# Passive prosthetic foot for a child, left, size 21

**Who needs it and why**
- Children with a lower-limb amputation, treated in public rehabilitation centres and relief clinics in many countries.
- A public health agency buys by tender, so every foot in a lot must fit the same leg and pass the same standard.
- Clinics have hand tools, few spare parts and long gaps between visits.

**Volume and cost**
- 2,000 a year of this size and side.
- A cheap product: cost weighs heavily.

**Strength**
- Wearer up to 60 kg, moderate walking.
- ISO 10328, class P3: proof load 1,610 N and ultimate load 2,415 N, on the heel (tilted 15°) and on the forefoot (tilted 20°); two million cycles.

**Walking**
- The heel gives at least 5 mm under 600 N at heel strike.
- The toes bend up 20° at push-off and spring back.

**Size and mass**
- Foot length 210 mm, for shoes with a 10 mm heel. Also worn barefoot and in thong sandals.
- Ankle face no more than 85 mm above the forefoot's sole.
- No more than 500 g with its fixings.
- Looks like a foot, in a skin tone.

**Fit to the existing modular leg**
- The leg's ankle washer takes a flat oval face, 64 × 38 mm, with 16 square studs on a 6 mm grid: four on each side of the screw and two by two at each end.
- Studs are 3.6 mm square at the root, 1.5 mm high, tapered 18°.
- The leg has an M8 thread on the ankle axis. It needs at least 25 mm of screw thread and has room for 35 mm of screw.
- The clinic fits the foot from below, at 20 N·m, and can set it one grid step forward or back.

**Environment and care**
- Rain, mud, sand and sweat.
- No lubrication or wearing parts to replace. One check of the screw, 30 days after fitting, is acceptable.

# The design

## What a step does to the foot

Two loads shape the foot. At heel strike the floor pushes up behind the ankle, and the foot must soften the blow. At push-off it pushes up under the front of the ball, about 100 mm ahead of the ankle screw, and the foot must be a stiff lever with toes that still bend. The proof load makes this 1,610 N × 102 mm = 164 N·m at the screw's axis. All of it passes through one M8 screw and a 64 × 38 mm face.

## No ankle joint

A pivot with rubber bumpers gives an easy ankle motion. In this size a front bumper can sit about 30 mm ahead of the pivot and measure perhaps 25 × 25 mm. The proof load then puts 1,610 × 102 / 30 = 5.5 kN on it, or 8.8 MPa, which is too much for soft rubber. Sand also gets into the pivot, and bumpers are spare parts. A carbon leaf spring would do the work well but doesn't suit a cheap product.

So I choose a solid ankle with a cushion heel: a stiff core, the keel, inside a soft foam foot. Nothing slides or turns.

## Where the stiff part ends

The keel runs from 102 mm ahead of the screw to 32.5 mm behind it. Its nose ends at the front of the ball, and the foam toes bend just ahead of it. If the toe root bends over a length equal to its depth, 20° (0.35 rad) strains the skin by half of that, about 17%. Soft TPU foam can stretch this far, but its life at two million bends needs a test. The nose is about 30 mm wide with 6 mm radii, so that the foam bends round a broad, blunt end.

At the back, the underside rises steeply from 26 mm behind the screw. This leaves 23 mm of foam where the rise begins and about 40 mm under the tail.

## The foam's stiffness and weight

Blown TPU at 0.55 g/cm³, 55 Shore A and 3 MPa serves as spring, damper and skin. With a contact patch of about 30 × 30 mm and 30 mm of foam, 600 N gives 600 × 30 / (3 × 900) = 6.7 mm. Foam of 1 MPa would give 20 mm, two thirds of its depth. Solid TPU fails on mass: about 375 cm³ at 1.15 g/cm³ is 430 g, and with 200 g of other pieces the foot passes 500 g.

## A keel like a small bridge

A solid block 43 mm deep would cool with voids inside. I make the keel a truss instead: flanges of 3.8 mm and ribs of 2.4 to 3.8 mm on both sides of a 3.2 mm middle web.

The hardest bending is just ahead of the ankle plate, where the flanges are about 30 mm apart. There the proof load gives 1,610 × 67 / 30 = 3.6 kN in a flange of 3.8 × 36 mm. That is 26 MPa, and a little over 30 in the steeper, narrower upper flange. Polypropylene is cheaper but yields at about that stress. Acetal yields at about 65 MPa and takes up little water.

Corners raise the stress. The pocket corner where the throat meets the oval plate therefore has a 4.5 mm radius, and the one behind the rib on the seat plate's front edge has 1.6 mm. Most others have about 0.8 mm.

## Holding 12.5 kN on plastic

At 20 N·m an M8 screw pulls with about 20 / (0.2 × 0.008) = 12.5 kN. An 18 mm washer straight on the acetal would straddle the slot and bear on only about 104 mm², at 120 MPa. It would sink in.

A steel seat plate, 44 × 30 × 6 mm, spreads the force over about 1,070 mm², at 12 MPa, or about 21 MPa at one end with the screw 6 mm off centre. Above it, a tube round the slot, five gussets and a rib carry the force to the ankle face through about 760 mm², at 16 MPa. The plate bends: half the force acts about 8 mm outside the washer's bearing, so 6,250 × 8 / 128 mm³ = 390 MPa, and more with the screw off centre. Soft stainless steel would take a set. I use grade 420, hardened.

The joint must also hold against tipping. If the foot tips about the oval's front edge, the proof load needs 1,610 × 70 / 32 = 3.5 kN in the screw, or 4.3 kN with the screw set 6 mm forward. I estimate that 5 kN remains after the acetal has crept. The ultimate load asks half as much again, 5.3 or 6.5 kN, which is more than that. So the clinic's instructions ask for 20 N·m again at the 30-day check: if 40% of the regained 7.5 kN stays, as at first, the joint keeps 5 + 3 = 8 kN.

## One step forward or back

The keel's slot is 24 × 9.5 mm at the face and, with draft, about 23.3 × 8.8 mm at the seat. The steel plate's slot is 20.6 × 8.6 mm. The plate governs, and gives the 8 mm screw 6.3 mm each way against a grid step of 6.

The screw is a bought stainless M8 × 80 with a ribbed lock washer. The grip is 43 + 6 + 1.4 = 50.4 mm, so 29.6 mm stands out, 28 mm of it threaded. The way up from the sole is 32 × 20 mm at the plate, which leaves the washer 1 mm all round at both settings, and widens downward by 8° a side. The head sits 7.6 mm above the heel's sole line.

## Foam that doesn't stick

Acetal bonds poorly to TPU, so shape has to hold the foam. It fills the keel's side pockets and joins through three windows of 6 to 7 mm in the web. It also closes under the steel plate's rim, which overlaps the access hole by at least 5 mm. The keel's outer edges are rounded to 2 mm so that they don't cut the foam.

## Three processes for 2,000 a year

**Keel: injection moulded.** Milling would need set-ups from four sides for every piece. The mould halves part on the foot's middle plane and form pockets and windows. One slide forms face, studs and slot, another the flat seat. The 1° draft would tilt the seat by 0.26 mm over 15 mm, so a 0.3 mm spot face makes it flat.

**Seat plate: laser-cut,** then hardened, tumbled and passivated. A stamping tool for 6 mm steel doesn't pay at this number.

**Foam shell: injected round the other two.** The mould parts along a seam below the widest line. The ankle bones bulge below the rim, so two side slides free them. The rim carries a date stamp and eight shallow round marks.

The big toe stands 3 to 4 mm clear of the second for a sandal's thong. The small toes are joined and marked off by grooves about 1 mm deep, which leaves fewer thin parts to tear.

## Assembly and service

1. Mould the keel and let it finish shrinking.
2. Set it in the foot mould, with the seat plate on the core pin that keeps the access hole open.
3. Inject the foam, cool, draw the slides, open the mould and trim.
4. Pack the foot with its loose screw and washer.
5. At the clinic, pass the screw up from the sole, choose the grid step and tighten to 20 N·m with a 6 mm key.
6. After 30 days, check the screw and tighten it to 20 N·m again.

There are no cables and nothing to lubricate. A worn foot is replaced whole.

## Check against the brief

- **Length, heel:** met; 210 mm, 10 mm heel rise.
- **Barefoot, sandals:** not shown. Barefoot, the foot tips back by 5° (10 mm over 110 mm). One alignment of the leg can't fully suit both this and the shoe, so a compromise must be tried in walking. The toe gap must be tried with thongs.
- **Ankle height:** met; 76 mm of 85 allowed.
- **Mass:** met by estimate. Foam 206 g, keel 109 g and plate 52 g make about 370 g, and fixings add 40 g: 410 g of 500 allowed.
- **Leg fit and setting:** met as drawn; 16 studs, 28 mm of thread (25 needed), 29.6 mm of screw (room for 35), 6.3 mm each way (6 needed). Tolerances that make every foot in a lot fit still have to be set.
- **Heel gives 5 mm:** 6.7 mm by estimate; to be tested.
- **Toes bend 20°:** to be tested for life.
- **Proof load:** to be tested on heel and forefoot. I expect up to about 60 MPa at the pocket corners, close to yield, and a gap of up to 0.3 mm at the ankle face with the screw off centre. Set forward, the screw needs 4.3 of an estimated 5 kN, so the creep has to be measured.
- **Ultimate load:** missed until a test shows otherwise, and the weakest point. It asks 5.3 kN of the screw, or 6.5 kN with the screw set forward, more than may remain after creep in the first 30 days, and the pocket corners will yield locally, at 60 × 1.5 = 90 MPa against 65. The flanges themselves see a little over 30 × 1.5 = 45 MPa, and at this load the keel may take a set but not break. Before any foot goes to a child, the keel must pass this test, with stronger corners if they crack. Their shape has to be worked out from where the cracks start: the throat's pocket is less than 5 mm wide at the top, so a much larger radius there means moving the rib behind it. The model doesn't have these stronger corners. It also lacks, and needs, something to hold the screw's force until the 30-day check, such as a steel sleeve from seat plate to ankle face.
- **Two million cycles:** to be tested, and in doubt: acetal's fatigue strength is about 30 MPa, half the corners' stress at proof load. Their stress at the cyclic load has to be worked out before release.
- **Weather and care:** no wearing joints and one screw check, so care is met; weather isn't shown. Grade 420 resists rust less well than softer stainless grades, and the plate is exposed in the access hole. Wet use is to be tested; if the plate pits, it needs a more rust-resistant hardened grade.
- **Look:** toes, nails and ankle bones in a skin tone; met. The hollow behind the outer ankle bone leaves only about 4 mm of foam over the keel's tail.
- **Volume:** the processes suit 2,000 a year.
- **Cost:** not costed; moulds and pieces have to be priced before release.

design.py (build123d, millimetres) builds the pieces and their assembly, and ends with product, the parts list, where each made piece names the folder of its shop programs. Its other words: bodies: what moves as one, the first standing still; joins: how the copies of a body hold; order: each copy with the way it comes from, and how far; show: about six seconds of the product at work; beside: lies by the product; part_of: the larger machine; limbs: a latch, tab or flap that bends as part of its piece; carries: the load of its use; yearly: how many are made in a year; spec: the ratings, loads, sizes and flows of such a product.

FILE: design.py
import math
from bisect import bisect
from functools import cache

from build123d import *


# A child's left SACH foot: soft foam moulded over an acetal keel and its steel seat plate, packed with its screw and lock washer.
# It has no drive, pivot, cable or board. The heel cushion and the toes give way, and spring back.
# The foot's pieces are drawn as worn: the screw's axis at x = y = 0, toes toward -x, big toe toward +y, the ball on z = 0.

LENGTH = 210
TOP = 76  # the flat ankle face
HEEL_RISE = 10  # for the shoe's heel
BALL_X, BALL_Z, HEEL_X = -72, 0.25, 38  # where the sole bears

# The foot, in sections: x, outer side, inner side, sole, top, the instep's lean to the inner side, the arch's to the outer, fullness
FOOT = (
    (-124.5, -10, 20, 2, 22, 1, 0, 2.3),
    (-117, -24, 26, 1.5, 24.5, 8, 0, 2.3),
    (-105, -35, 28, 0.5, 30, 13, 0, 2.2),
    (-88, -41, 28, 0, 41, 14, -1.5, 2.1),
    (-70, -39, 26.5, 0.5, 55.5, 11.5, -4, 2.1),
    (-50, -33, 24.5, 5, 69, 7, -7.5, 2.1),
    (-30, -29, 24.5, 8.5, 84, 3, -7.5, 2.3),
    (-10, -26, 25, HEEL_RISE, 96.5, 0, -5.5, 2.4),
    (15, -23, 25, HEEL_RISE, 114, 2, -1, 2.4),
    (40, -25, 25.5, HEEL_RISE, 120, 6.5, 0, 2.5),
)
FOOT_NOSE = 7  # it rounds off between the toes' roots over this length
SOLE_FULLNESS, END_FULLNESS = 2.4, 2.2  # 2 is an ellipse, more is squarer
TREAD, TREAD_BLEND = 0.16, 3  # the sole is flattened across by this share of its depth
HEEL = ((25, 50, 30), (42, 49, 35), (59, 46, 55), (TOP, 47, 58))  # z, the heel's back, the length over which it rounds off
PARTING = ((-165, 6), (-140, 6), (-115, 6.5), (-90, 8.5), (-65, 13), (-35, 20), (-5, 24), (25, 25), (50, 25))  # x, height of the widest line
ANKLE_BONES = (((6, -9, 70), (28, 20, 52), 7), ((-3, 6, 73), (30, 25, 38), 10))  # outer, inner: centre, radii, blend
ANKLE_CREASE = ((-14, 24, 0), (-4, 27, 0.5), (7, 34, 1.1), (16, 43, 0.7), (26, 54, 0))  # under the outer ankle bone: x, z, depth
ANKLE_HOLLOW = ((38, 18, 0), (50, 22, 0.6), (62, 26, 0.9), (70, 28, 0.7), (TOP, 29, 0))  # between that bone and the tendon: z, x, depth
CREASE_W, HOLLOW_W = 4, 5
SEAM_DROP, SEAM_H, SEAM_W = 0.5, 0.15, 0.3  # the mould's seam runs round the foot, this far below the widest line

# Each toe: the length of its round tip, its ridge's lean, its fullness, and its sections: x, outer side, inner side, top
TOES = (
    (9, 2.5, 2.3, ((-160, 0, 19, 14.5), (-150, 1, 21, 17.5), (-138, 3.5, 24.5, 21.5), (-125, 6.5, 27, 24), (-110, 9, 28.5, 27), (-95, 9, 25, 25))),
    (7.5, 2, 2.2, ((-154, -14.5, -2.5, 13), (-145, -16.5, -2, 16.5), (-135, -14, 1, 22), (-124, -12, 3.5, 23.5), (-110, -10, 5.5, 26.5), (-98, -8, 8, 25))),
    (7, 2, 2.2, ((-143, -24.5, -11, 12), (-136, -26, -11.5, 15.5), (-127, -24.5, -9.5, 19.5), (-117, -21.5, -7, 23), (-105, -20, -5.5, 24.5), (-94, -19, -3, 24))),
    (7, 1.5, 2.2, ((-131, -32, -20, 11), (-125, -33, -20.5, 13), (-117, -33, -19.5, 17), (-109, -30, -17.5, 20), (-100, -29, -15.5, 22), (-90, -28, -14, 21))),
    (7, 1.5, 2.2, ((-118, -38.5, -29, 11.5), (-112, -39.5, -28.5, 14.5), (-106, -40, -28, 17), (-99, -40, -27, 18), (-92, -39.5, -26, 18), (-84, -36, -24, 16))),
)
TOE_SPRING = 1.5  # the toes' pads stand this high
TOE_ROOT = 12  # a toe sinks into the foot over this length
GROOVE_BLEND, ROOT_BLEND = 2, 4  # toe to toe, toe to foot
GROOVES = (  # between the small toes: x, y, depth
    ((-142, -15, 0), (-134, -12.5, 0.6), (-122, -9.5, 1), (-114, -7.5, 0.8), (-104, -6, 0)),
    ((-130, -25, 0), (-122, -22, 0.7), (-114, -20, 1.1), (-108, -18.5, 0.7), (-100, -18, 0)),
    ((-118, -33, 0), (-114, -31, 0.6), (-109, -29.5, 1), (-104, -28.5, 0.7), (-98, -28, 0)),
)
GROOVE_W = 1.8
# Each nail: its middle, its slope to the front and to the outer side, length, width, crown radius
NAILS = (
    ((-153.4, 9, 15.2), 26, 15, 12, 13, 10),
    ((-150, -10.6, 12), 45, 27, 8, 9, 8),
    ((-140.4, -19, 11.6), 46, 17, 5.5, 7.5, 7),
    ((-127.8, -28, 10.4), 33, 20, 4.5, 7, 7),
    ((-113, -36.2, 11.8), 33, 39, 6, 7, 7),
)
NAIL_CORNER = 0.42  # share of its length
TOE_HEADING = 12  # the toes point outward by this angle

# The skin's loft. Its sections fan out from the ball up to the ankle face, and run on from the ball to the toes' outline.
FAN_X = -98
ANKLE_SECTIONS, TOE_SECTIONS, OUTLINE_STEP = 45, 25, 1.2
SPINE = ((0, FAN_X, 7.7, 0), (0.15, -79, 15, 0.15), (0.35, -46, 24, 0.6), (0.55, -19, 30, 0.85), (0.7, -5, 37, 0.9), (0.85, 0, 55, 0.9), (1, 0, TOP, 0.9))  # share of the way, x, z, splay
SPREAD = ((0, 0), (0.1, 44), (0.2, 70), (0.33, 95), (0.44, 106), (0.5, 119), (0.57, 136), (0.72, 148), (1, 180))  # share of the toes' outline, angle round a section

# Marks on the rim
EJECTOR_MARKS = ((-30, 1.5, 10), (-18, 16, 11), (4, 21.5, 10), (18.5, 16, 8), (31, 4, 10), (20, -16, 8), (-1, -19, 10), (-17, -15, 8))  # x, y, diameter
DATE_STAMP, DATE_HUB = (-8.5, 24.5, 8.5), 4  # a dial round its pointer's hub
POINTER_L, POINTER_W = 3, 1.2
MONTHS, TICK_L, TICK_W = 12, 1.1, 0.5
MARK_DEPTH = 0.3

PLATE_L, PLATE_W = 64, 38
SLOT_L, SLOT_W, SLOT_CHAMFER = 24, 9.5, 0.3
STUD_PITCH, STUD_ROOT, STUD_H, STUD_TAPER = 6, 3.6, 1.5, 18
STUD_CORNER_R, STUD_HOLLOW, STUD_HOLLOW_DEPTH = 0.3, 1.5, 1

# Screw ISO 4762 M8 x 80, threaded over 28, and ribbed lock washer NF E25-511 M M8
SCREW_D, SCREW_L, HEAD_D, HEAD_H, KEY, KEY_DEPTH, SCREW_CHAMFER = 8, 80, 13, 8, 6, 4.4, 0.6
WASHER_BORE, WASHER_D, WASHER_T, WASHER_DISH = 8.2, 18, 1.4, 0.9
WASHER_RIBS, WASHER_RIB = 30, 0.5

# The screw's 20 N m give up to 12.5 kN. The washer bears on a steel plate that is moulded in under the keel, and this
# presses on the acetal with 12 MPa. The thread then begins level with the studs' tops, and 28 of it reach into the leg.
SEAT = TOP - 43  # the keel's flat underside
SEAT_L, SEAT_W, SEAT_T, SEAT_R, SEAT_SLOT_W = 44, 30, 6, 8, 8.6  # it reaches under the rib ahead of the gussets
SPOT_DEPTH, SPOT_PLAY, SPOT_RAMP = 0.3, 0.2, 75  # the plate lies in a flat spot face
SHIFT = 2 * STUD_PITCH  # the foot can be set one stud forward or back
WELL_W, WELL_DRAFT = WASHER_D + 2, 8  # the way for screw and key, up from the sole

# The keel inside the foam: a truss of flanges and ribs on both sides of a web, with windows in it through which the foam locks
WALL, WEB, RIB, TUBE_WALL, POCKET_R = 3.8, 3.2, 2.4, 3.2, 0.8
DRAFT, POCKET_DRAFT, SLOT_DRAFT = 1, 0.6, 0.5
KEEL_TIP, KEEL_THROAT, KEEL_HEEL, KEEL_TAIL = -102, -32.1, 26, 32.5
NOSE_R = 6  # the toes bend round a broad, blunt nose
KEEL_SIDE = (  # x, z, corner radius: tail, cut back for the heel cushion; seat, sole flange, nose, instep, throat
    (KEEL_TAIL, TOP + 2, 0), (KEEL_TAIL, 52, 12), (KEEL_HEEL, SEAT - SPOT_DEPTH, 5), (-28, SEAT - SPOT_DEPTH, 40), (-84, 9, 30),
    (KEEL_TIP, 10, NOSE_R), (KEEL_TIP, 20.5, NOSE_R), (KEEL_THROAT, 65, 18), (KEEL_THROAT, TOP + 2, 0),
)
KEEL_OVALS = ((5, -49, 250, 35), (TOP + 1, 0, 72, 38.5))  # its flanks: z, x, length, width
KEEL_NECK, NECK_FLARE_L, NECK_FLARE_W = TOP - 1, 4.2, 0.5  # below this height the plate's oval grows into the flanks, by so much a mm
KEEL_EDGE_R = 2  # its edges are round, so as not to cut the foam
GUSSETS, GUSSET_PITCH, GUSSET = 5, 6.8, 3.2  # with the tube they carry the screw's force at 16 MPa
KEEL_RIBS = (  # from, to, thickness
    ((-38, 61), (-2 * GUSSET_PITCH, 57), RIB),  # takes the instep's thrust to the tube
    ((-20.4, SEAT), (-21.6, TOP), GUSSET),  # stands on the seat plate's front edge
    ((-28.4, TOP), (-32.2, 66), WALL),  # backs the throat
    ((-45, 55), (-46, 27), RIB), ((-51, 25), (-64, 42), RIB), ((-70, 38), (-71, 17), RIB), ((-77, 14), (-85, 29), RIB),  # the forefoot's zigzag
)
POCKET_CORNERS = (  # the most loaded ones are rounded more: near x, z, radius
    (KEEL_THROAT, TOP, 4.5),  # where the throat's wall runs into the oval plate
    (-19, SEAT + WALL, 1.6),  # behind the rib on the seat plate's front edge
)
KEEL_WINDOWS = ((-62, 28, 6), (-36, 44, 7), (22, 62, 6))  # x, z, diameter

FOAM_DENSITY, FOAM_SHORE_A, FOAM_MODULUS = 0.55, 55, 3
# In a step the heel's foam is squeezed under the keel's tail, then the toes bend up ahead of its nose.
TOE_BREAK, TOE_BREAK_Z, TOE_BEND = KEEL_TIP - 7, 13, 20
WEARER_KG, PROOF_LOAD = 60, 1610  # class P3 of ISO 10328; newtons, on heel or forefoot


@cache
def along(rows, x):
    """A table's sizes at x, on smooth curves through its rows."""
    x = min(max(x, rows[0][0]), rows[-1][0])
    k = min(bisect([row[0] for row in rows], x), len(rows) - 1)
    a, b, c, d = (rows[min(max(i, 0), len(rows) - 1)] for i in range(k - 2, k + 2))
    step = c[0] - b[0]
    t = (x - b[0]) / step
    return [q + t * t * (3 - 2 * t) * (r - q) + step * t * (1 - t) * ((1 - t) * (r - p) / (c[0] - a[0]) - t * (s - q) / (d[0] - b[0]))
            for p, q, r, s in zip(a, b, c, d)][1:]


def blend(a, b, radius):
    """Two bodies joined by a fillet."""
    return min(a, b) - max(radius - abs(a - b), 0) ** 3 / (6 * radius ** 2)


def off_section(y, z, mid, end, y0, y1, z0, z1, lean, arch, fullness):
    """How far (y, z) lies outside a section that is widest at mid; end runs from 0 to 1 where the body rounds off."""
    high, shift, n = ((z - mid) / (z1 - mid), lean, fullness) if z > mid else ((mid - z) / (mid - z0), arch, SOLE_FULLNESS)
    wide = abs(2 * (y - shift * high ** 2) - y0 - y1) / (y1 - y0)
    plan = (end ** END_FULLNESS + wide ** END_FULLNESS) ** (1 / END_FULLNESS)
    return ((plan ** n + high ** n) ** (1 / n) - 1) * math.sqrt((y1 - y0) * (z1 - z0)) / 3


def furrow(rows, x, across, width):
    """How deep a soft groove along a table's line lies at that place."""
    middle, depth = along(rows, x)
    return depth * math.exp(-((across - middle) / width) ** 2)


def off_skin(x, y, z):
    """How far a point lies outside the foot, with its ankle bones, toes and grooves blended in."""
    (mid,), (back, rounding) = along(PARTING, x), along(HEEL, z)
    y0, y1, sole, *upper = along(FOOT, x)
    end = max(1 - (x - FOOT[0][0]) / FOOT_NOSE, 1 + (x - back) / rounding, 0)
    foot = off_section(y, z, mid, end, y0, y1, sole - TREAD * (mid - sole), *upper)
    if x > BALL_X + TOE_ROOT / 2:
        for (cx, cy, cz), (rx, ry, rz), radius in ANKLE_BONES:
            foot = blend(foot, (math.hypot((x - cx) / rx, (y - cy) / ry, (z - cz) / rz) - 1) * ry, radius)
        if y < 0:
            foot += furrow(ANKLE_CREASE, x, z, CREASE_W) + furrow(ANKLE_HOLLOW, z, x, HOLLOW_W)
        return -blend(-foot, 2 * (z - sole), TREAD_BLEND)
    toes = math.inf
    for tip, lean, fullness, rows in TOES:
        y0, y1, top = along(rows, x)
        end = max(1 - (x - rows[0][0]) / tip, (x - rows[-1][0]) / TOE_ROOT, 0)
        toes = blend(toes, off_section(y, z, mid, end, y0, y1, TOE_SPRING, top, lean, 0, fullness), GROOVE_BLEND)
    grooves = sum(furrow(rows, x, y, GROOVE_W) for rows in GROOVES) * math.tanh((max(z - mid, 0) / CREASE_W) ** 2)
    return blend(-blend(-foot, 2 * (z - sole), TREAD_BLEND), toes, ROOT_BLEND) + grooves


def crossing(path, inner, outer):
    """Where a path leaves the foot."""
    for _ in range(12):
        half = (inner + outer) / 2
        inner, outer = (half, outer) if off_skin(*path(half)) < 0 else (inner, half)
    a, b = off_skin(*path(inner)), off_skin(*path(outer))
    return path(inner + (outer - inner) * a / (a - b))


def on_skin(start, way):
    """The skin's point in that direction from a point inside."""
    return crossing(lambda t: [p + t * w / math.hypot(*way) for p, w in zip(start, way)], 0, 90)


def on_parting(x, y):
    return x, y, along(PARTING, x)[0]


@cache
def widest_line():
    """Once round the foot in even steps, from beside the little toe toward the toes' tips."""
    points, heading = [on_skin(on_parting(FAN_X - 8, 0), (0, -1, 0))], math.pi
    while len(points) < 4 or math.dist(points[0], points[-1]) > 1.5 * OUTLINE_STEP:
        x, y, _ = points[-1]
        step = lambda a: on_parting(x + OUTLINE_STEP * math.cos(a), y + OUTLINE_STEP * math.sin(a))
        points.append(crossing(step, heading - math.pi / 2, heading + math.pi / 2))
        heading = math.atan2(points[-1][1] - y, points[-1][0] - x)
    return points


def toe_outline():
    """The widest line from beside the little toe, through the sandal gap, to beside the big toe."""
    points = widest_line()
    last = next(k for k, (x, y, _) in enumerate(points) if x >= FAN_X - 16 and y >= 0)
    return points[:last + 1]


def spokes(share, angles):
    """For a section of the fan: points across its middle, and the ways from them to its upper and to its lower half."""
    x, z, splay = along(SPINE, share)
    y0, y1 = (on_skin((x, 0, z), (0, side, 0))[1] for side in (-1, 1))
    leans = [(y1 - y0) / 2 * (splay * math.cos(a) + (1 - splay) * math.cos(a) ** 7 / 4) for a in angles]
    starts = [(x, y0 + (y1 - y0) * (1 - math.cos(a)) / 2 + lean, z) for a, lean in zip(angles, leans)]
    ends = [on_skin((x, 0, z), (side * (FAN_X - x), 0, side * (TOP - z))) for side in (1, -1)]
    return starts, [[((ex - x) * math.sin(a), -lean, (ez - z) * math.sin(a)) for a, lean in zip(angles, leans)] for ex, _, ez in ends]


def skin_sections():
    """From the toes' outline to the ankle's rim, each as the points of its upper and of its lower half."""
    tips = toe_outline()
    angles = [math.radians(along(SPREAD, k / (len(tips) - 1))[0]) for k in range(len(tips))]
    yield tips, tips
    roots, halves = spokes(0, angles)
    for k in range(1, TOE_SECTIONS):
        turn = math.pi / 2 * k / TOE_SECTIONS
        starts = [on_parting(r[0] + (t[0] - r[0]) * math.cos(turn), r[1] + (t[1] - r[1]) * math.cos(turn)) for r, t in zip(roots, tips)]
        yield [[on_skin(p, (0, w[1] * math.sin(turn), w[2])) for p, w in zip(starts, ways)] for ways in halves]
    for k in range(ANKLE_SECTIONS + 1):
        starts, halves = spokes(k / ANKLE_SECTIONS, angles)
        yield [[on_skin(p, w) for p, w in zip(starts, ways)] for ways in halves]


def skin():
    """The foot as one smooth loft, shut by the flat ankle face."""
    spline = lambda points: Edge.make_spline([Vector(p) for p in points], parameters=list(range(len(points))))
    sides = Shell.make_loft([Wire([spline(upper), spline(lower[::-1])]) for upper, lower in skin_sections()])
    rim = sides.edges().sort_by(Axis.Z)[-2:]
    return Solid(Shell([*sides.faces(), Face(Wire(rim))]))


def nail_bed(middle, front, side, length, width, crown):
    """The room over a nail, which lies a little below the toe's skin."""
    normal = Vector(-math.tan(math.radians(front)), -math.tan(math.radians(side)), 1).normalized()
    ahead = Vector(1, 0, 0).rotate(Axis.Z, TOE_HEADING)
    plane = Plane(middle, x_dir=ahead - normal * ahead.dot(normal), z_dir=normal)
    with BuildPart() as bed:
        with BuildSketch(plane.offset(2)):
            RectangleRounded(length, width, NAIL_CORNER * length)
        extrude(amount=-crown / 2 - 2)
        with Locations(plane.offset(-crown)):
            Sphere(crown, rotation=(0, 90, 0), mode=Mode.SUBTRACT)
    return bed.part


def seam_line(rise=0):
    """The seam from the side, on past both ends of the foot."""
    return [(x, along(PARTING, x)[0] - SEAM_DROP + rise) for x in range(-LENGTH, LENGTH // 2, 5)]


def seam():
    """A thin layer that stands just proud of the skin all round."""
    line = [Vector(x, y) for x, y, _ in widest_line()]
    proud = [b + (c - a).normalized().rotate(Axis.Z, 90) * SEAM_H for a, b, c in zip(line[-1:] + line, line, line[1:] + line)]
    with BuildPart() as layer:
        with BuildSketch():
            with BuildLine():
                Spline(proud, periodic=True)
            make_face()
        extrude(amount=TOP, dir=(0, 0, 1))
        with BuildSketch(Plane.XZ):
            with BuildLine():
                upper, lower = Spline(seam_line(SEAM_W / 2)), Spline(seam_line(-SEAM_W / 2))
                Line(upper @ 0, lower @ 0)
                Line(upper @ 1, lower @ 1)
            make_face()
        extrude(amount=LENGTH / 2, both=True, mode=Mode.INTERSECT)
    return layer.part


@cache
def foot_form():
    """The foot's outside, with its seam and nails."""
    beds = [nail_bed(*nail) for nail in NAILS]
    with BuildPart() as foot:
        add(skin())
        add(seam())
        add(beds, mode=Mode.SUBTRACT)
    return foot.part


def rim_marks():
    """The shallow recesses in the rim, open upward: round prints that the keel's plate cuts short, and the date stamp."""
    *dial, dial_d = DATE_STAMP
    with BuildPart() as marks:
        with BuildSketch(Plane.XY.offset(TOP)):
            for x, y, diameter in (*EJECTOR_MARKS, DATE_STAMP):
                with Locations((x, y)):
                    Circle(diameter / 2)
            with Locations(tuple(dial)):
                Circle(DATE_HUB / 2, mode=Mode.SUBTRACT)
                Triangle(a=POINTER_W, b=POINTER_L, c=POINTER_L)
                with PolarLocations((dial_d + DATE_HUB) / 4, MONTHS):
                    Rectangle(TICK_L, TICK_W, mode=Mode.SUBTRACT)
        extrude(amount=-MARK_DEPTH)
    return marks.part


def keel_side():
    with BuildSketch() as side:
        Polygon(*[(x, z) for x, z, _ in reversed(KEEL_SIDE)], align=None)
        for x, z, radius in KEEL_SIDE:
            if radius:
                fillet(side.vertices().sort_by_distance((x, z, 0))[0], radius)
    return side.sketch


def keel_pockets():
    side = keel_side()
    with BuildSketch() as pockets:
        add(side)
        offset(amount=-WALL)
        with Locations((0, TOP)):
            Rectangle(2 * PLATE_L, 2 * WALL, mode=Mode.SUBTRACT)
        for a, b, thickness in KEEL_RIBS:
            middle = (Vector(a) + Vector(b)) / 2
            SlotCenterPoint(middle, b, thickness, mode=Mode.SUBTRACT)
        with GridLocations(GUSSET_PITCH, 0, GUSSETS, 1):
            Rectangle(GUSSET, TOP, align=(Align.CENTER, Align.MIN), mode=Mode.SUBTRACT)
        for x, z, radius in POCKET_CORNERS:
            fillet(pockets.vertices().sort_by_distance((x, z, 0))[0], radius)
    return Sketch([offset(offset(pocket, -POCKET_R), POCKET_R).face() for pocket in pockets.faces()])


@cache
def keel_blank():
    """The keel as the foam meets it: without studs and slot."""
    side, pockets = keel_side(), keel_pockets()
    reach = PLATE_W / 2 + 1
    with BuildPart() as keel:
        with BuildSketch(Plane.XZ):
            add(side)
        extrude(amount=reach, taper=DRAFT)
        mirror(about=Plane.XZ)
        for z, x, length, width in KEEL_OVALS:
            with BuildSketch(Plane((x, 0, z))):
                Ellipse(length / 2, width / 2)
        loft(ruled=True, mode=Mode.INTERSECT)
        flanks = keel.faces().sort_by(SortBy.AREA)[-2:]
        fillet([edge for flank in flanks for edge in flank.edges() if edge.center().Z < TOP], KEEL_EDGE_R)
        with BuildSketch(Plane.XY.offset(TOP), Plane.XY.offset(KEEL_NECK)):
            Ellipse(PLATE_L / 2, PLATE_W / 2)
        with BuildSketch():
            Ellipse((PLATE_L + NECK_FLARE_L * KEEL_NECK) / 2, (PLATE_W + NECK_FLARE_W * KEEL_NECK) / 2)
        loft(ruled=True, mode=Mode.INTERSECT)

        with BuildPart(mode=Mode.PRIVATE) as cores:
            with BuildSketch(Plane.XZ.offset(reach)):
                add(pockets)
            extrude(amount=WEB / 2 - reach, taper=POCKET_DRAFT)
            with BuildSketch(Plane.XZ.offset(WEB / 2)):
                for x, z, diameter in KEEL_WINDOWS:
                    with Locations((x, z)):
                        Circle(diameter / 2)
            extrude(amount=-WEB / 2, taper=DRAFT)
            mirror(about=Plane.XZ)
            with BuildSketch(Plane.XY.offset(SEAT)):
                SlotOverall(SLOT_L + 2 * TUBE_WALL, SLOT_W + 2 * TUBE_WALL)
            extrude(amount=TOP - SEAT, mode=Mode.SUBTRACT)
        add(cores.part, mode=Mode.SUBTRACT)
        with BuildSketch(Plane.XY.offset(SEAT)):
            RectangleRounded(SEAT_L + 2 * SPOT_PLAY, SEAT_W + 2 * SPOT_PLAY, SEAT_R)
        extrude(amount=-2 * SPOT_DEPTH, taper=-SPOT_RAMP, mode=Mode.SUBTRACT)
    return keel.part


def slot_core():
    with BuildPart() as core:
        with BuildSketch(Plane.XY.offset(TOP)):
            SlotOverall(SLOT_L, SLOT_W)
        extrude(amount=SEAT - TOP, taper=SLOT_DRAFT)
        with BuildSketch(Plane.XY.offset(TOP)):
            SlotOverall(SLOT_L + 2 * SLOT_CHAMFER, SLOT_W + 2 * SLOT_CHAMFER)
        extrude(amount=-2 * SLOT_CHAMFER, taper=45)
    return core.part


def well_core(bottom=0):
    """The way for screw and key, from that height up to the seat plate."""
    height = SEAT - SEAT_T - bottom
    mouth = WELL_W + 2 * height * math.tan(math.radians(WELL_DRAFT))
    with BuildPart() as core:
        with BuildSketch(Plane.XY.offset(bottom)):
            SlotCenterToCenter(SHIFT, mouth)
        extrude(amount=height, taper=WELL_DRAFT)
    return core.part


def seat_blank():
    """The seat plate as the foam meets it: without its slot."""
    with BuildPart() as plate:
        with BuildSketch(Plane.XY.offset(SEAT)):
            RectangleRounded(SEAT_L, SEAT_W, SEAT_R)
        extrude(amount=-SEAT_T)
    return plate.part


def studs():
    """Four along each side of the slot and two by two at each end, all on one square grid."""
    with BuildPart() as pattern:
        with BuildSketch(Plane.XY.offset(TOP)) as roots:
            with GridLocations(STUD_PITCH, 3 * STUD_PITCH, 4, 2):
                Rectangle(STUD_ROOT, STUD_ROOT)
            with GridLocations(6 * STUD_PITCH, 0, 2, 1), GridLocations(STUD_PITCH, STUD_PITCH, 2, 2):
                Rectangle(STUD_ROOT, STUD_ROOT)
        extrude(amount=STUD_H, taper=STUD_TAPER)
        fillet(pattern.edges().group_by(Axis.Z)[1], STUD_CORNER_R)
        with BuildSketch(Plane.XY.offset(TOP + STUD_H)):
            with Locations([root.center() for root in roots.faces()]):
                Rectangle(STUD_HOLLOW, STUD_HOLLOW)
        extrude(amount=-STUD_HOLLOW_DEPTH, taper=STUD_TAPER / 2, mode=Mode.SUBTRACT)
    return pattern.part


def make_keel():
    with BuildPart() as keel:
        add(keel_blank())
        add(studs())
        add(slot_core(), mode=Mode.SUBTRACT)
    return keel.part


def make_seat_plate():
    with BuildPart() as plate:
        add(seat_blank())
        with BuildSketch(Plane.XY.offset(SEAT)):
            SlotCenterToCenter(SHIFT, SEAT_SLOT_W)
        extrude(amount=-SEAT_T, mode=Mode.SUBTRACT)
    return plate.part


def make_foam_shell():
    """Its datum is the ankle face: the keel holds the foam there as it shrinks."""
    with BuildPart() as shell:
        with Locations((0, 0, -TOP)):
            add(foot_form())
            add(rim_marks(), mode=Mode.SUBTRACT)
            add(keel_blank(), mode=Mode.SUBTRACT)
            add(seat_blank(), mode=Mode.SUBTRACT)
            add(well_core(), mode=Mode.SUBTRACT)
    return shell.part


def make_screw():
    with BuildPart() as screw:
        Cylinder(HEAD_D / 2, HEAD_H, align=(Align.CENTER, Align.CENTER, Align.MIN))
        Cylinder(SCREW_D / 2, SCREW_L, align=(Align.CENTER, Align.CENTER, Align.MAX))
        ends = screw.edges().filter_by(GeomType.CIRCLE).sort_by(Axis.Z)
        chamfer([ends[0], ends[-1]], SCREW_CHAMFER)
        with BuildSketch(Plane.XY.offset(HEAD_H)):
            RegularPolygon(KEY / 2, 6, major_radius=False)
        extrude(amount=-KEY_DEPTH, mode=Mode.SUBTRACT)
    return screw.part


def make_lock_washer():
    bore, rim = WASHER_BORE / 2, WASHER_D / 2
    with BuildPart() as washer:
        with BuildSketch(Plane.XZ):
            Polygon((bore, WASHER_DISH), (rim, 0), (rim, WASHER_T), (bore, WASHER_T + WASHER_DISH), align=None)
        revolve(axis=Axis.Z)
        with BuildSketch(Plane.XY.offset(WASHER_T)):
            with PolarLocations((bore + HEAD_D / 2) / 2, WASHER_RIBS):
                Rectangle(HEAD_D / 2 - bore + 1, WASHER_RIB)
        extrude(amount=WASHER_T, mode=Mode.SUBTRACT)
    return washer.part


TILT = math.degrees(math.atan2(HEEL_RISE, HEEL_X - BALL_X))
ON_TABLE = Pos(BALL_X, 0, 0) * Rot(0, TILT, 0) * Pos(-BALL_X, 0, -BALL_Z)
# Screw and washer are packed loose and lie beside the foot; the prosthetist puts them in from the sole, at 20 N m
SCREW_TILT = math.degrees(math.atan2((HEAD_D - SCREW_D) / 2, SCREW_L))


def on_table(x, z):
    return list((ON_TABLE * Pos(x, 0, z)).position)


if __name__ == "__main__":
    assembly = Compound(children=[
        ON_TABLE * make_keel(),  # Keel-1
        ON_TABLE * make_seat_plate(),  # Seat plate-1
        ON_TABLE * Pos(0, 0, TOP) * make_foam_shell(),  # Foam shell-1
        Location((42, 48, HEAD_D / 2), (0, 90 - SCREW_TILT, 0)) * make_screw(),  # Screw-1
        Location((38, 70, 0)) * make_lock_washer(),  # Lock washer-1
    ])

product = {
    "name": "SACH prosthetic foot for a child, left, size 21",
    "yearly": 2000,  # of one size and side
    "part_of": "modular prosthetic leg",
    "pieces": {
        "Keel": {"folder": "keel", "material": "acetal (POM)", "finish": "#48454d plastic"},
        "Seat plate": {"folder": "seat_plate", "material": "stainless steel 420", "finish": "stainless steel"},
        "Foam shell": {"folder": "foam_shell", "material": "foam", "finish": "#8a7856 plastic"},
        "Screw": {"bought": "ISO4762 M8x80", "finish": "stainless steel"},
        "Lock washer": {"bought": "ribbed lock washer NF E25-511 M M8, 8.2 x 18 x 1.4", "material": "stainless spring steel 301", "finish": "stainless steel", "grams": 2.2},
    },
    "bodies": {"foot": ["Keel-1", "Seat plate-1", "Foam shell-1"]},
    "joins": [
        ["Foam shell-1", "Keel-1", "overmould"],  # acetal bonds poorly: pockets and windows hold the foam
        ["Foam shell-1", "Seat plate-1", "overmould"],  # the foam closes round its edge and under its rim
    ],
    "beside": ["Screw-1", "Lock washer-1"],
    "limbs": [
        {"name": "toes", "of": "Foam shell-1", "box": [[-165, -45, -1 - TOP], [TOE_BREAK, 35, 35 - TOP]],
         "at": on_table(TOE_BREAK, TOE_BREAK_Z), "axis": [0, 1, 0], "range": [0, TOE_BEND]},
    ],
    "order": [
        {"put": ["Keel-1"]},
        {"put": ["Seat plate-1"], "from": [0, 0, -1], "travel": 40},  # on the mould's core pin
        {"put": ["Foam shell-1"], "from": [0, 0, -1], "travel": 90},  # injected round the keel in its mould, not slid on
        {"put": ["Screw-1", "Lock washer-1"], "from": [0, 0, 1], "travel": 30},  # laid beside it
    ],
    "show": 3 * [
        {"move": {"toes": TOE_BEND}, "seconds": 1.2},  # rolling over the keel's nose
        {"move": {"toes": 0}, "seconds": 0.8},  # the foot lifts, and the toes spring back
    ],
    "carries": [{"on": ["Keel-1"], "newtons": WEARER_KG * 9.81}],
    "spec": {
        "size": [LENGTH, None, None],
        "grams": 350,  # an estimate; with its TPU foam at 0.55 g/cm3 the foot as drawn has 370, and screw and washer add 40
        "loads": [
            {"on": "Keel-1", "newtons": PROOF_LOAD, "way": [0, 0, -1], "at": on_table(0, TOP)},  # standing
            {"on": "Keel-1", "newtons": PROOF_LOAD, "way": [0, 0, 1], "at": on_table(KEEL_TIP + NOSE_R, TOE_BREAK_Z)},  # on the forefoot, held by the leg
            {"on": "Keel-1", "newtons": PROOF_LOAD, "way": [0, 0, 1], "at": on_table(KEEL_HEEL, SEAT + WALL)},  # on the heel
        ],
    },
}
